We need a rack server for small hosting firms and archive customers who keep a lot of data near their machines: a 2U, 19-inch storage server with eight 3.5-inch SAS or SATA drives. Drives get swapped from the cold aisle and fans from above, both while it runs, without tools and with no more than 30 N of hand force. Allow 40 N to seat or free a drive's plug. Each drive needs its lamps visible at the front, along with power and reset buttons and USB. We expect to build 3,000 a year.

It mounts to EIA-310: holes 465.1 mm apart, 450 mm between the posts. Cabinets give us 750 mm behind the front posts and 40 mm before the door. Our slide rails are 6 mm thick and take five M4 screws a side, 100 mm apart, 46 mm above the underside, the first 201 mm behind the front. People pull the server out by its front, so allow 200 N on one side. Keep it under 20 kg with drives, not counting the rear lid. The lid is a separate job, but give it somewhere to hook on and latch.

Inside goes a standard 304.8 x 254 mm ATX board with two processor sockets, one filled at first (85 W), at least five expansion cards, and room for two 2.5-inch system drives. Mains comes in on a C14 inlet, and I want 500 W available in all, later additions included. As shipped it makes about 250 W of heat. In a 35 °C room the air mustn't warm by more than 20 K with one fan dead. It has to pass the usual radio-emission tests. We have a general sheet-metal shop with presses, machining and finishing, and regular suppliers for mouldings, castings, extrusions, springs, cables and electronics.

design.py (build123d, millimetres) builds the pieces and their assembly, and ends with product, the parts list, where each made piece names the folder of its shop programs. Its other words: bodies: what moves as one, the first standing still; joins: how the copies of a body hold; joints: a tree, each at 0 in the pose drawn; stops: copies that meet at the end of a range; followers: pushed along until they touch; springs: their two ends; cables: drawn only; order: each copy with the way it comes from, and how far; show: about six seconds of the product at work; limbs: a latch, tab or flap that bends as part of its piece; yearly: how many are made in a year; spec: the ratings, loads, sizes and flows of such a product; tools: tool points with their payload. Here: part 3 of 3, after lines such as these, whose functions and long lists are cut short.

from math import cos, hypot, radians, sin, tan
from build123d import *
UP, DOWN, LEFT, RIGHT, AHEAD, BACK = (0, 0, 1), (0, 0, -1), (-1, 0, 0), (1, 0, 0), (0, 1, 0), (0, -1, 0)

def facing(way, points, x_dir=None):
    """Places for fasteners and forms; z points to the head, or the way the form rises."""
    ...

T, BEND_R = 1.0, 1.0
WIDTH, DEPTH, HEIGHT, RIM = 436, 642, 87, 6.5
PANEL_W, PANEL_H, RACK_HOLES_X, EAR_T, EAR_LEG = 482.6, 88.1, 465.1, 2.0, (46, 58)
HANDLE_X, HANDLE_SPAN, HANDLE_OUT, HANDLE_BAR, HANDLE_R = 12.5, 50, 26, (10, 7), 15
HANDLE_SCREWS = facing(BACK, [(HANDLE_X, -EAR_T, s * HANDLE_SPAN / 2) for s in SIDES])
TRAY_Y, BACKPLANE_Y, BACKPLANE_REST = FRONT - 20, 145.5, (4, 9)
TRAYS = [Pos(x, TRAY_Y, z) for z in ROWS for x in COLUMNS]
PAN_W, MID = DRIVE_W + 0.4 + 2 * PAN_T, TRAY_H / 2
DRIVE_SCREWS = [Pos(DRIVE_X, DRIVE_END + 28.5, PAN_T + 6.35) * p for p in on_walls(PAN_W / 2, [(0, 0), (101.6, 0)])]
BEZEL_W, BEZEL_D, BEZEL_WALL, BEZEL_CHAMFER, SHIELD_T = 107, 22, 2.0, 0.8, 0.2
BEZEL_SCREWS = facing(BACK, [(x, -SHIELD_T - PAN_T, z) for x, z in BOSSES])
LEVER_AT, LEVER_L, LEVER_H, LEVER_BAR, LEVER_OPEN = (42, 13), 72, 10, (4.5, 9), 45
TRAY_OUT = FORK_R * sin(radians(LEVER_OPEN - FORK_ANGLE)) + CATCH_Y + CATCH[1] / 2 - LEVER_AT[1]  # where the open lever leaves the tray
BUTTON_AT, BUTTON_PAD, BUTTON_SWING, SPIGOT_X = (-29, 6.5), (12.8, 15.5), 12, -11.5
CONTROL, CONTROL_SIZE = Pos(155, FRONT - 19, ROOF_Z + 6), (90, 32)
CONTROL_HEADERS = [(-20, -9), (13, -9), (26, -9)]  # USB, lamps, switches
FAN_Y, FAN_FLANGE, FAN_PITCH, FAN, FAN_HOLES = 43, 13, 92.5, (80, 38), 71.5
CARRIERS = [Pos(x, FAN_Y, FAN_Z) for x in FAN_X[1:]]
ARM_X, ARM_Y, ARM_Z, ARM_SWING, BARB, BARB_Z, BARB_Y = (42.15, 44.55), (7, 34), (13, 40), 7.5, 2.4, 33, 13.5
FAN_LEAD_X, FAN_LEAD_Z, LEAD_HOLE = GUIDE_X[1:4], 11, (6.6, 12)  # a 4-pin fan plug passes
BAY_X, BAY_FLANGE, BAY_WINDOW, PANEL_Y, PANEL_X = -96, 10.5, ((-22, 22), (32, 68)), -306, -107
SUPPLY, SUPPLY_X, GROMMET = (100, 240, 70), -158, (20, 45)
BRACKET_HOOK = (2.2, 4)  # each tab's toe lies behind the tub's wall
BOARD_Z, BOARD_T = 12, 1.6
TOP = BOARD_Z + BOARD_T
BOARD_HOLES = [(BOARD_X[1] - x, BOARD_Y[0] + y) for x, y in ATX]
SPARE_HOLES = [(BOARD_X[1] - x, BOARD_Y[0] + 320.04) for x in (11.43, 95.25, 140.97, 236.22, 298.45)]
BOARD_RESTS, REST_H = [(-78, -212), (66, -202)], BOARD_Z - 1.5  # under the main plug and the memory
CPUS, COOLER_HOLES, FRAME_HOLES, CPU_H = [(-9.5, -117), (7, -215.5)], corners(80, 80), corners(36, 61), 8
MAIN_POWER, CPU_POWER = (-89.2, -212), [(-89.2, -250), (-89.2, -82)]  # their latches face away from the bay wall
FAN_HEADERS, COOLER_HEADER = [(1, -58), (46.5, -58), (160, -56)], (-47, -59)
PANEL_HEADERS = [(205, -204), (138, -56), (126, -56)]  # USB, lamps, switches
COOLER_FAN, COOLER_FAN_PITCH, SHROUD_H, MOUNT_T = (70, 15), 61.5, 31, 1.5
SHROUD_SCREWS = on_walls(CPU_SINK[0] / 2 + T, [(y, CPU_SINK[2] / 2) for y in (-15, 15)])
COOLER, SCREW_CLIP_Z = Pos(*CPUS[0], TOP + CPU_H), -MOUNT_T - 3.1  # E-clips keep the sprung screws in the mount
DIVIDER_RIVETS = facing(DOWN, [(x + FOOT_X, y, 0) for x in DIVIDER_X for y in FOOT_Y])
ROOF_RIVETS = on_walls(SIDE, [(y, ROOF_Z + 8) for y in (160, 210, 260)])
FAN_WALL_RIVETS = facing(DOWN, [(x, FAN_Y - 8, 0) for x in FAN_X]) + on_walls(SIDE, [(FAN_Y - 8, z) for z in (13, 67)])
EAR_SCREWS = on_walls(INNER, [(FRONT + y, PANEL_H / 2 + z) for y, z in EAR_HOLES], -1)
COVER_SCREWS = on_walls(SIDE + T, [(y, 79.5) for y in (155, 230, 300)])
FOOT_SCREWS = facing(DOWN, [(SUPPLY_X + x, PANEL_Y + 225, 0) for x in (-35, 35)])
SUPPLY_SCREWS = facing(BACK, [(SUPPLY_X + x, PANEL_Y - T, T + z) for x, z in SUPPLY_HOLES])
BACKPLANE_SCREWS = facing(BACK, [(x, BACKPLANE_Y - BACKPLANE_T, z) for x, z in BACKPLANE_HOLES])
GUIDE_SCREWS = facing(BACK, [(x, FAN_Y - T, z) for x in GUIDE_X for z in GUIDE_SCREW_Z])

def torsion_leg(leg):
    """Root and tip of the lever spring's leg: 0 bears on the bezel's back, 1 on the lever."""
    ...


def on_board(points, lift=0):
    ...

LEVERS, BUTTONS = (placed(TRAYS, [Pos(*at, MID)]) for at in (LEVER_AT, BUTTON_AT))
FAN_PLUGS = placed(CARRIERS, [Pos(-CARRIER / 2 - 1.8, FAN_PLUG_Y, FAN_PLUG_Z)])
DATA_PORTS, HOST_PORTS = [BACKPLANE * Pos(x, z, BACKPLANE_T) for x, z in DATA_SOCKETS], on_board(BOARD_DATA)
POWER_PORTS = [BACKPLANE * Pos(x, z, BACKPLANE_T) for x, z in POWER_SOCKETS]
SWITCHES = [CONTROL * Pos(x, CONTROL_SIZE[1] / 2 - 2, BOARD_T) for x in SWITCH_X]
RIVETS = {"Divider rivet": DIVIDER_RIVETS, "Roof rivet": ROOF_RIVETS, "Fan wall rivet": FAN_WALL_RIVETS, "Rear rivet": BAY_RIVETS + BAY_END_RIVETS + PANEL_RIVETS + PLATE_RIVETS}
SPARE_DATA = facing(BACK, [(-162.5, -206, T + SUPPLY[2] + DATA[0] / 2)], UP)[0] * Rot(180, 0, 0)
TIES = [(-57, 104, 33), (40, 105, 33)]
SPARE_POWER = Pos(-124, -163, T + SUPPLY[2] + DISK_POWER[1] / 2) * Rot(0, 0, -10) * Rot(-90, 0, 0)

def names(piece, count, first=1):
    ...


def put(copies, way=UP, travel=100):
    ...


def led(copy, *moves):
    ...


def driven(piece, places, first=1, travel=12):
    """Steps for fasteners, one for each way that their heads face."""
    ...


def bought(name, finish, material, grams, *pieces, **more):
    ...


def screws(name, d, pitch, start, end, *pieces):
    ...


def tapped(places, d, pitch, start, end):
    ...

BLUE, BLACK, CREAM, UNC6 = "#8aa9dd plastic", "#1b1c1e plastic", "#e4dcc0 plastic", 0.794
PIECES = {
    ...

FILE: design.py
    **bought("fan 80 x 38 12 V 30 W 120 CFM 500 Pa, speed-controlled", BLACK, "PBT-GF30 V0", 85, "Fan", "Fan rotor"),

    **bought("cooler fan 70 x 15 12 V 3 W 35 CFM", BLACK, "PBT-GF30 V0", 25, "Cooler fan", "Cooler rotor"),
    **bought("fan mount, anti-vibration", "black rubber", "silicone", 0.2, "Fan mount"),
    **bought("blind-mate plug 4-pin, snap-in", "white plastic", "PA6 V0", 1, "Fan plug"),

    **bought("blind-mate socket 4-pin, snap-in", "white plastic", "PA6 V0", 1, "Fan socket"),
    **bought("split snap bush, oblong 6.6 x 12", BLACK, "PA6 V0", 0.1, "Lead bush", flexible=True),
    **bought("edge guard for 1 mm sheet, self-adhesive", BLACK, "PVC", 0.4, "Edge guard"),
    **bought("SAS receptacle SFF-8482", BLACK, "PBT-GF30 V0", 3, "Drive socket"),
    **bought("SATA socket 7-pin", BLACK, "PBT-GF30 V0", 1, "Data socket"),
    **bought("SATA socket 7-pin, blue", "#26357f plastic", "PBT-GF30 V0", 1, "Host data socket"),
    **bought("SATA cable plug 7-pin", BLACK, "PVC", 3, "Data plug", "Host data plug", "Spare data plug"),
    **bought("disk power socket 4-pin", "white plastic", "PA6 V0", 2, "Disk power socket"),
    **bought("disk power plug 4-pin", "white plastic", "PA6 V0", 3, "Disk power plug"),
    **bought("cable tie 3.6", BLACK, "PA6", 0.3, "Cable tie", flexible=True),
    **bought("SATA power plug 15-pin", "#303436 plastic", "PA6 V0", 4, "Spare power plug"),
    **bought("power socket 24-pin", "white plastic", "PA6 V0", 8, "Main power socket"),
    **bought("power plug 24-pin", "white plastic", "PA6 V0", 10, "Main power plug"),
    **bought("power socket 8-pin", "white plastic", "PA6 V0", 3, "Processor power socket"),
    **bought("power plug 8-pin", "white plastic", "PA6 V0", 4, "Processor power plug"),
    **bought("LED 3 mm in a right-angle holder", "clear", "PC", 0.2, "Panel lamp"),
    **bought("LED 3.2 x 1.6, surface-mounted", "clear", "PC", 0.01, "Drive lamp"),
    **bought("push switch, right angle, with cap", BLACK, "PA6", 0.5, "Switch", "Switch button"),
    **bought("processor 1356 lands 85 W", "nickel", "copper", 30, "Processor"),
    **bought("land grid socket 1356", BLACK, "PPS-GF40", 12, "Processor socket"),
    **bought("socket load frame with plate and lever", "stainless steel", "stainless steel 304", 45, "Load frame"),
    **bought("socket dust cap", "#4a4e57 plastic", "PC", 3, "Socket cap"),
    **bought("socket backplate, insulated", "zinc steel", "steel DC01", 110, "Backplate",
             threads=tapped([Pos(*at) for at in COOLER_HOLES + FRAME_HOLES], 3, 0.5, 0, BOARD_T + 2)),
    **bought("chipset 27 x 27 6 W", BLACK, "FR4", 4, "Chipset"),
    **bought("power stage 6 x 6 13 A 0.9 W, 12 V gate drive", BLACK, "bakelite", 0.2, "Power stage"),
    **bought("solder anchor for a sink clip", "tin", "brass C260", 0.3, "Clip anchor"),
    **bought("push pin 3 mm", "#c9ced6 plastic", "PA6", 0.3, "Push pin", flexible=True),
    **bought("DIMM socket 240-pin", "#2b3a8c plastic", "PBT-GF30 V0", 6, "Memory slot"),
    **bought("DIMM socket 240-pin", CREAM, "PA6 V0", 0.4, "Memory latch"),
    **bought("DIMM 16 GB 4 W", "#35502c paint", "FR4", 20, "Memory module"),
    **bought("PCIe x16 socket", BLACK, "PBT-GF30 V0", 8, "Long card slot"),
    **bought("PCIe x8 socket", BLACK, "PBT-GF30 V0", 5, "Card slot"),
    **bought("PCI socket 32-bit", "#ece8da plastic", "PBT-GF30 V0", 10, "PCI slot"),
    **bought("mini-DIN 6 socket, stacked", "nickel", "brass C260", 12, "Keyboard port"),
    **bought("USB A socket, stacked", "nickel", "brass C260", 6, "USB port"),
    **bought("USB A socket", "nickel", "brass C260", 3, "Front USB port"),
    **bought("D-sub 9 plug", BLACK, "PBT-GF30 V0", 8, "Serial port"),
    **bought("D-sub 15 socket", "#2a4fb0 plastic", "PBT-GF30 V0", 8, "Video port"),
    **bought("RJ45 jack, shielded, with gigabit magnetics, 1500 V", "nickel", "brass C260", 6, "Network port"),
    **bought("knurled hinge pin 3 x 26, hardened", "blackened steel", "hardened shaft steel", 1.4, "Lever pin", "Button pin"),
    **bought("small-head countersunk rivet 3.2", "zinc steel", "cold-heading steel C10C", 0.2, *RIVETS, set=True),
    **screws("thin-head countersunk screw M3 x 4, with locking patch", 3, 0.5, 0.9, 4, "Ear screw", "Cover screw", "Deck screw", "Foot screw"),
    **screws("thin-head countersunk screw M3 x 5, with locking patch", 3, 0.5, 0.9, 5, "Mount screw"),
    **screws("countersunk screw DIN 965 M4 x 8, with locking patch", 4, 0.7, 1.8, 8, "Handle screw"),
    **screws("drive tray screw 6-32 x 4.5, small countersunk head 5.2", 3.5, UNC6, 0.9, 4.5, "Drive screw"),
    **screws("serrated pan head screw 6-32 x 3/16", 3.5, UNC6, 0, 4.8, "Supply screw"),  # its teeth bond the chassis to the earthed case
    **screws("shoulder screw M3, shoulder 4.5 x 18 with clip groove", 3, 0.5, CPU_H, CPU_H + 3.5, "Cooler screw"),
    **{f"{p} screw": {"bought": "ISO7045 M3x5"} for p in ("Bracket", "Retainer", "Backplane", "Control", "Board", "Frame", "Shroud")},
    **{f"{p} screw": {"bought": "TAPPING 2.2x6.5"} for p in ("Bezel", "Guide")},
    "Fan screw": {"bought": "ISO7045 M3x16", "finish": "blackened steel"},
    "Screw clip": {"bought": "DIN6799 3.2"},
    "Standoff": {"bought": f"STANDOFF M3x{BOARD_Z}"},
    "Control standoff": {"bought": "STANDOFF M3x6"},
    "Bumper": {"bought": "FOOT 10x3"},
    "Board rest": {"bought": f"FOOT 10x{REST_H}"},
}

SOLDERED = {
    "Main board-1": [names("Processor socket", 2), names("Memory slot", 6) + names("Memory latch", 12), names("Card slot", 4), names("Host data socket", 9),
                     names("Power stage", 12), names("Clip anchor", 2), names("Network port", 2), names("Processor power socket", 2),
                     [f"{p}-1" for p in ("Chipset", "Long card slot", "PCI slot", "Keyboard port", "USB port", "Serial port", "Video port", "Main power socket")]],
    "Backplane-1": [names("Drive socket", 8) + names("Drive lamp", 16), names("Data socket", 8) + names("Disk power socket", 2)],
    "Control board-1": [names("Front USB port", 2), names("Panel lamp", 4), names("Switch", 2)],
}
STANDOFFS = names("Standoff", len(BOARD_HOLES + SPARE_HOLES))
PLUGS = {"Data": (8, "press"), "Host data": (9, "press"), "Disk power": (2, "press"), "Main power": (1, "snap"), "Processor power": (2, "snap")}
bodies, joints, stops, followers, springs, limbs, units = {"frame": []}, [], [], [], [], [], []
joins = [[part, board, "solder"] for board, lots in SOLDERED.items() for lot in lots for part in lot if "latch" not in part]
joins += [[f"{kind} plug-{i}", f"{kind} socket-{i}", hold] for kind, (count, hold) in PLUGS.items() for i in range(1, count + 1)]  # contacts grip, latches snap
joins += [[s, "Tub-1", "press"] for s in STANDOFFS]  # self-clinching: the sheet flows into a groove under the head
joins += [[s, "Cage roof-1", "press"] for s in names("Control standoff", 3)]
joins += [[d, "Cage roof-1", "stake"] for d in names("Divider", 3)]  # tabs through slots, folded over
joins += [[g, wall, "glue"] for g, wall in zip(names("Edge guard", 3), ("Fan wall-1", "Fan wall-1", "Bay wall-1"))]
joins += [[b, "Film-1", "glue"] for b in names("Bumper", 2) + names("Board rest", 2)] + [["Film-1", "Tub-1", "glue"], ["Label-1", "Front cover-1", "glue"]]
joins += [[p, "Main board-1", "snap"] for p in names("Push pin", 4)] + [[b, "Fan wall-1", "snap"] for b in names("Lead bush", 3)] + [["Port shield-1", "Rear panel-1", "snap"]]
# Thermal pads are only tacky: clip and push pins hold the sinks
joins += [[f"Regulator thermal pad-{i}", f"Regulator sink-{i}", "glue"] for i in (1, 2)] + [["Chipset thermal pad-1", p, "glue"] for p in ("Chipset sink-1", "Chipset-1")]
joins += [["Socket cap-1", "Load frame-2", "press"], ["Memory module-1", "Memory slot-3", "press"]]  # both are clipped in

for i, at in enumerate(TRAYS, 1):
    tray, lever, button = f"tray {i}", f"lever {i}", f"button {i}"
    pan, bezel, shield, pipe, arm, key = (f"{p}-{i}" for p in ("Tray pan", "Tray bezel", "Tray shield", "Light pipe", "Tray lever", "Tray button"))
    pins, torsion, coil, drive = [f"Lever pin-{i}", f"Button pin-{i}"], f"Lever spring-{i}", f"Button spring-{i}", f"Drive-{i}"
    left, right = ["Tub-1", *names("Divider", 3), "Tub-1"][(i - 1) % 4:][:2]
    bodies[tray] = [pan, bezel, shield, pipe, *pins, torsion, coil, drive, *names("Bezel screw", 4, 4 * i - 3), *names("Drive screw", 4, 4 * i - 3)]
    bodies[lever], bodies[button] = [arm], [key]
    joins += [[pipe, pan, "stake"]] + [[p, bezel, "press"] for p in pins]
    joints += [
        {"name": tray, "type": "slide", "on": "frame", "moves": tray, "at": at.position, "axis": AHEAD, "range": [0, 180], "comes_out": True,
         "after": {button: BUTTON_SWING, lever: LEVER_OPEN}, "holds_by": [arm, right]},
        {"name": lever, "type": "hinge", "on": tray, "moves": lever, "at": LEVERS[i - 1].position, "axis": DOWN, "range": [0, LEVER_OPEN],
         "after": {button: BUTTON_SWING}, "holds_by": [key, arm]},
        {"name": button, "type": "hinge", "on": tray, "moves": button, "at": BUTTONS[i - 1].position, "axis": UP, "range": [0, BUTTON_SWING]}]
    stops += [{"joint": tray, "at": 0, "between": [pan, left]}, {"joint": lever, "at": LEVER_OPEN, "between": [arm, bezel]}]
    stops += [{"joint": button, "at": end, "between": [key, bezel]} for end in (0, BUTTON_SWING)]
    followers += [{"joint": tray, "between": [arm, right], "pushed": True}]
    springs += [{"copy": torsion, "from": [tray, LEVERS[i - 1].position + torsion_leg(0)[1]], "to": [lever, LEVERS[i - 1].position + torsion_leg(1)[1]]},
                {"copy": coil, "from": [tray, at.position + (BUTTON_AT[0] + SPIGOT_X, BEZEL_WALL, MID)], "to": [button, BUTTONS[i - 1].position + (SPIGOT_X, BUTTON_PAD[0], 0)]}]
    units += [{"group": tray, "steps": [
        put([bezel]), put([torsion, coil], AHEAD, 30), put([key], AHEAD, 30), led(arm, (1.7, 0, 0), (0, 30, 0)), put(pins, UP, 30), put([shield], BACK, 20),
        put([pan], BACK, 20), *driven("Bezel screw", BEZEL_SCREWS, 4 * i - 3), put([pipe], RIGHT, 10), put([drive], UP, 40), *driven("Drive screw", DRIVE_SCREWS, 4 * i - 3)]},
        put([f"@{tray}"], AHEAD, 180)]  # with its lever open, which is then shut

for i, at in enumerate(CARRIERS, 1):
    fan, rotor, latch, carrier, mounts = f"fan {i}", f"rotor {i}", f"fan latch {i}", f"Fan carrier-{i}", names("Fan mount", 4, 4 * i - 3)
    bodies[fan], bodies[rotor] = [carrier, f"Fan-{i}", f"Fan guard-{i}", f"Fan plug-{i}", *mounts], [f"Fan rotor-{i}"]
    joins += [[m, part, "snap"] for m in mounts for part in (carrier, f"Fan-{i}")]  # pulled through by their tails, which are then cut off
    joins += [[f"Fan guard-{i}", f"Fan-{i}", "snap"], [f"Fan plug-{i}", carrier, "snap"], [f"Fan socket-{i}", f"Fan guide-{i + 1}", "snap"]]
    limbs += [{"name": latch, "of": carrier, "box": [[ARM_X[0] - 0.1, ARM_Y[0] - 1, ARM_Z[0] + 1], [48, ARM_Y[1] + 1, ARM_Z[1] + 3]],
               "at": at.position + (sum(ARM_X) / 2, sum(ARM_Y) / 2, ARM_Z[0] + 1), "axis": BACK, "range": [0, ARM_SWING]}]
    joints += [{"name": fan, "type": "slide", "on": "frame", "moves": fan, "at": at.position, "axis": UP, "range": [0, 90], "comes_out": True,
                "after": {latch: ARM_SWING}, "holds_by": "hand"},  # at home its barb holds it in the guide's window, the hand only on the way
               {"name": rotor, "type": "hinge", "on": fan, "moves": rotor, "at": at.position, "axis": AHEAD}]
    stops += [{"joint": fan, "at": 0, "between": [carrier, "Tub-1"]}]
    units += [{"group": f"bare {fan}", "steps": [put([f"Fan-{i}", f"Fan rotor-{i}"]), put([f"Fan guard-{i}"], BACK, 15), put(mounts, AHEAD, 15)]},
              {"group": fan, "steps": [put([carrier]), put([f"@bare {fan}"], BACK, 50), put([f"Fan plug-{i}"], LEFT, 10)]},
              put([f"@{fan}"])]

bodies["cooler rotor"] = ["Cooler rotor-1"]
joints += [{"name": "cooler rotor", "type": "hinge", "on": "frame", "moves": "cooler rotor", "at": COOLER.position, "axis": UP}]
for i, name in enumerate(("reset", "power"), 1):
    bodies[name] = [f"Switch button-{i}"]
    joints += [{"name": name, "type": "slide", "on": "frame", "moves": name, "at": SWITCHES[i - 1].position, "axis": BACK, "range": [0, 1.5]}]

order = [
    put(["Tub-1"]), put(STANDOFFS, DOWN, 10),
    *[step for i, way in ((1, LEFT), (2, RIGHT)) for step in (
        {"group": f"ear {i}", "steps": [put([f"Ear-{i}"]), put([f"Handle-{i}"], AHEAD), *driven("Handle screw", HANDLE_SCREWS, 2 * i - 1)]}, put([f"@ear {i}"], way))],
    *driven("Ear screw", EAR_SCREWS),
    {"group": "cage", "steps": [put(["Cage roof-1"]), put(names("Control standoff", 3), DOWN, 10), put(names("Divider", 3), DOWN, 10)]},
    put(["@cage"], AHEAD, 200), *driven("Divider rivet", DIVIDER_RIVETS), *driven("Roof rivet", ROOF_RIVETS),
    {"group": "control", "steps": [put(["Control board-1"]), put(names("Front USB port", 2) + names("Panel lamp", 4)), *[put([f"Switch-{i}", f"Switch button-{i}"]) for i in (1, 2)]]},
    led("@control", (0, -12, 0), (0, 0, 50)), put(names("Control screw", 3)),
    {"group": "fan wall", "steps": [put(["Fan wall-1"]), put(names("Fan guide", 5), AHEAD, 40), *driven("Guide screw", GUIDE_SCREWS),
                                    put(names("Fan socket", 3), RIGHT, 10), put(names("Lead bush", 3), BACK, 10), put(["Edge guard-1"], LEFT, 10), put(["Edge guard-2"], RIGHT, 10)]},
    led("@fan wall", (0, 0, BOARD_Z - 0.5), (0, -420, 0)), *driven("Fan wall rivet", FAN_WALL_RIVETS),
    led("Bay wall-1", (0, -12, 0), (0, 0, 100)), led("Edge guard-3", (0, 0, 5), (10, 0, 0), (0, 0, 60)), put(["Rear panel-1"], BACK), put(["Supply plate-1"], BACK),
    *driven("Rear rivet", RIVETS["Rear rivet"]), put(names("Deck screw", 3)),
    {"group": "backplane", "steps": [put(["Backplane-1"]), put(SOLDERED["Backplane-1"][0], AHEAD, 20), put(SOLDERED["Backplane-1"][1], BACK, 20)]},
    led("@backplane", (0, 0, 2), (0, -3.5, 0), (0, 0, 100)), *driven("Backplane screw", BACKPLANE_SCREWS),
    put(names("Data plug", 8) + names("Disk power plug", 2), BACK, 15),
    put(["Front cover-1"]), *driven("Cover screw", COVER_SCREWS), put(["Label-1"]),
    led("Film-1", (0, 1.5, 0), (0, 0, 100)), put(names("Bumper", 2) + names("Board rest", 2)), led("Port shield-1", (0, 8, 0), (0, 0, 100)),
    {"group": "board", "steps": [
        put(["Main board-1"]), *[put([f"Memory slot-{i}", *names("Memory latch", 2, 2 * i - 1)]) for i in range(1, 7)],
        *[put(lot) for lot in SOLDERED["Main board-1"] if "Memory slot-1" not in lot],
        put(names("Backplate", 2), DOWN), put(["Processor-1"]), put(names("Load frame", 2)), put(names("Frame screw", 8)),
        put(["Socket cap-1"]),
        put(["Chipset thermal pad-1", *names("Regulator thermal pad", 2)]), put(["Chipset sink-1", *names("Regulator sink", 2)]), put(["Sink clip-1"]),  # its arms are sprung under the anchors
        put(names("Pin spring", 4)), put(names("Push pin", 4))]},
    led("@board", (0, 8, 0), (0, 0, 100)), put(names("Board screw", len(BOARD_HOLES))), put(["Memory module-1"]),
    {"group": "cooler", "steps": [
        put(["Cooler sink-1"]), put(["Cooler mount-1"], DOWN), put(names("Mount screw", 4), DOWN), put(["Cooler shroud-1"]), *driven("Shroud screw", SHROUD_SCREWS),
        put(["Cooler fan-1", "Cooler rotor-1"]), put(names("Fan screw", 4)),
        put(names("Cooler spring", 4)), put(names("Cooler screw", 4)), put(names("Screw clip", 4), LEFT, 6)]},
    put(["@cooler"]),
    put(names("Slot cover", 7)), put(["Retainer-1"]), put(names("Retainer screw", 3)),
    led("Power supply-1", (0, 4, 0), (0, 0, 100)), *driven("Supply screw", SUPPLY_SCREWS), *driven("Foot screw", FOOT_SCREWS),
    put([*names("Host data plug", 9), "Main power plug-1", *names("Processor power plug", 2), "Spare data plug-1", "Spare power plug-1"]),
    {"put": names("Cable tie", 2), "in_place": "tied"},
    *[led(b, (0, -BRACKET_HOOK[1], 0), (9.5, 0, 0), (0, 0, 30)) for b in names("Drive bracket", 2)], put(names("Bracket screw", 4)),
    *units,
]


# Cables

def lead(d, finish, *points, body="frame"):
    points = [Vector(p) for p in points]
    return {"d": d, "finish": finish, "through": [[body, p, (b - a).normalized()] for a, p, b in zip(points[:1] + points, points, points[1:] + points[-1:])]}


def loom(d, colours, step, *points, body="frame"):
    """Wires side by side."""
    return [lead(d, f"{colour} plastic", *[Vector(p) + Vector(step) * (i - (len(colours) - 1) / 2) for p in points], body=body)
            for i, colour in enumerate(colours)]


def tail(place, height):
    """Where a cable leaves a plug or header, and a point just beyond."""
    return [(place * Pos(0, 0, height + rise)).position for rise in (0, 4)]


SATA_BLUE, POWER_WIRES, FAN_WIRES = "#2f9be0 plastic", ("yellow", "black", "black", "red"), ("red", "black", "white", "yellow")
OUTLET = tail(facing(AHEAD, [(SUPPLY_X + GROMMET[0], PANEL_Y + SUPPLY[1], T + GROMMET[1])])[0], 3)
SLEEVE = [(158, 104, 38), (197, 84, 42), (206.5, FAN_Y, 41), (203, -38, 42)]
HARNESS = [(-125, -20, 48), (BAY_X, -5, 50), (-84, -45, 54), (-87, -120, 54), (-86, -176, 54)]
cables = [lead(15, "black rubber", *SLEEVE), lead(15, "#3a2320 rubber", *OUTLET, *HARNESS)]
for i, (start, end) in enumerate(zip(DATA_PORTS, HOST_PORTS)):
    across_bundle, (x, y, _) = Vector(0, 2.6 * (i % 4 - 1.5), 2.6 * (i // 4 - 0.5)), end.position
    out = [(start.position.X - 7, 114, 37)] + [Vector(at) + (0, 0, 2.6) for at in reversed(TIES) if at[0] < start.position.X - 15]
    loop = [(-105, 114, 40), (-142 + 5 * i, 103, 36), (-105, 94, 31), *[Vector(at) - (0, 0, 2.6) for at in TIES], (115, 112, 33), SLEEVE[0]]
    run = [Vector(at) + (across_bundle.Y, 0, across_bundle.Z) for at in (*SLEEVE[1:], (203, -70, 44))]
    cables += [lead(2.5, SATA_BLUE, *tail(start, 17), *[Vector(at) + across_bundle for at in out + loop], *run, (x, y + 14, 43), *tail(end, 17)[::-1])]
cables += [lead(2.5, SATA_BLUE, *tail(SPARE_DATA, 17), (-164, -120, 73), (-135, -68, 73), (-112, -10, 64), (BAY_X, 12, 62),
                *[(x, 34, 70) for x in (-65, -30, 50, 135, 170)], (203, 15, 60), (208, -20, 52), (208, -62, 48), *tail(HOST_PORTS[-1], 17)[::-1])]
cables += loom(1.8, POWER_WIRES, (2, 0, 0), *tail(SPARE_POWER, 21), (-118, -110, 73), (-135, -80, 73), (-160, -56, 70), (-150, -45, 52), *OUTLET[::-1])
for i, port in enumerate(POWER_PORTS):
    cables += loom(2, POWER_WIRES, (2.2, 0, 0), *OUTLET, (-185, 0, 48), (-207.5, FAN_Y, 46 + 8 * i), (-205 + 18 * i, 85, 52), (-195 + 25 * i, 116, 62), *tail(port, 14)[::-1])
cables += loom(1.8, ("yellow", "black", "orange", "red", "blue"), (1.8, 1.8, 0), *OUTLET, *HARNESS, (-86, -200, 50), *tail(Pos(*MAIN_POWER, TOP), 22)[::-1])
for at, way in zip(CPU_POWER, ([*HARNESS, (-89, -228, 52)], HARNESS[:3])):
    cables += loom(1.8, ("yellow", "yellow", "black", "black"), (1.9, 0, 0), *OUTLET, *way, *tail(Pos(*at, TOP), 22)[::-1])
FAN_TAIL = [(-43.5, 24, 35), (-40.5, 26, 39.5), (-35, 26, 34), (-29, 26, 27.5)]
FAN_RUNS = [[(-5, 34, 7), (18, 14, 9), (37, -18, 18), (40, -62, 32), (26, -68, 31)], [(78, 34, 12), (92, 14, 12), (88, -25, 20), (97, -62, 30), (78, -77, 30)],
            [(158, 34, 7), (172, 14, 10), (174, -25, 20), (194, -58, 28), (182, -68, 28)]]
for plug, x, run, at in zip(FAN_PLUGS, FAN_LEAD_X, FAN_RUNS, on_board(FAN_HEADERS)):
    cables += loom(1.2, FAN_WIRES, (0.8, 0.9, 0), *tail(plug * Rot(180, 0, 0), 11), (x + 2.5, FAN_Y + 14, FAN_LEAD_Z + 2),
                   *[(x, FAN_Y + y, FAN_LEAD_Z) for y in (5, -4)], *run, *tail(at, 8)[::-1])
for i, (plug, at) in enumerate(zip(FAN_PLUGS, CARRIERS), 1):
    cables += loom(1.2, FAN_WIRES, (0, 1.3, 0), *tail(plug, 11), *[at.position + p for p in FAN_TAIL], body=f"fan {i}")
cables += loom(1.2, FAN_WIRES, (0, 0, 1.2), COOLER.position + (COOLER_FAN[0] / 2, -28, SHROUD_H + 2), (45, -120, 48), (44, -93, 46), (22, -74, 44), (-20, -70, 40),
               *tail(Pos(*COOLER_HEADER, TOP), 8)[::-1])
PANEL_RUNS = [[(212, -150, 62), (212, -250, 52), (211, -272, 42), (209, -255, 34), (207, -222, 32)],
              [(210, -110, 58), (209, -155, 56), (202, -168, 53), (194, -150, 50), (185, -118, 48), (162, -84, 38)],
              [(208, -60, 66), (208, -115, 68), (200, -122, 64), (188, -92, 54), (155, -64, 40)]]

for i, (start, run, end) in enumerate(zip(CONTROL_HEADERS, PANEL_RUNS, on_board(PANEL_HEADERS))):
    cables += [lead(4.5, "black rubber", *tail(CONTROL * Pos(*start, BOARD_T + 2.5) * Rot(90, 0, 0), 7), (165 + 10 * i, 230, 74),
                    (188 + 6 * i, BACKPLANE_Y, 77), (201 + 5 * i, FAN_Y, 56), *run, *tail(end, 8)[::-1])]

SPIN = ["rotor 1", "rotor 2", "rotor 3", "cooler rotor"]

product = {
    "name": "2U eight-bay storage server", "yearly": 3000, "pieces": PIECES,
    "bodies": bodies, "joins": joins, "joints": joints, "stops": stops, "followers": followers, "springs": springs, "limbs": limbs, "cables": cables, "order": order,
    "show": [{"move": {"power": 1.5}, "seconds": 0.2}, {"move": {"power": 0}, "seconds": 0.2}, {"light": True, "seconds": 0.2},
             {"move": {r: 1080 for r in SPIN}, "seconds": 1.2, "steady": True},
             {"move": {"button 6": BUTTON_SWING}, "seconds": 0.3}, {"move": {"lever 6": LEVER_OPEN}, "seconds": 0.5},
             {"move": {"tray 6": 140}, "seconds": 1}, {"move": {"fan latch 2": ARM_SWING}, "seconds": 0.2}, {"move": {"fan 2": 80}, "seconds": 0.8},
             {"move": {"fan 2": 0, "tray 6": TRAY_OUT}, "seconds": 1}, {"move": {"fan latch 2": 0, "lever 6": 0, "tray 6": 0}, "seconds": 0.4}, {"move": {"button 6": 0}, "seconds": 0.2}],
    # Watts are the supply's rating; the server itself draws what the air carries off.
    "spec": {"size": [PANEL_W, DEPTH + HANDLE_OUT, PANEL_H], "grams": 16500, "volts": 230, "watts": 600,
             "mates": [["Ear-1", "rack 19 2U"], ["Drive-1", "drive 3.5"], ["Tray pan-1", "drive 3.5 bay"], ["Fan-1", "fan 80"], ["Fan carrier-1", "fan 80 seat"],
                       ["Power supply-1", "C14"], ["Network port-1", "RJ45 jack"], ["Slot cover-1", "PCIe bracket"], ["Memory module-1", "DIMM"]],
             "swap": {"pull": AHEAD, "grip": "Tray lever-1", "release": "button 1", "tools": False},
             "air": {"in": AHEAD, "watts": 250, "rise": 15}},
}
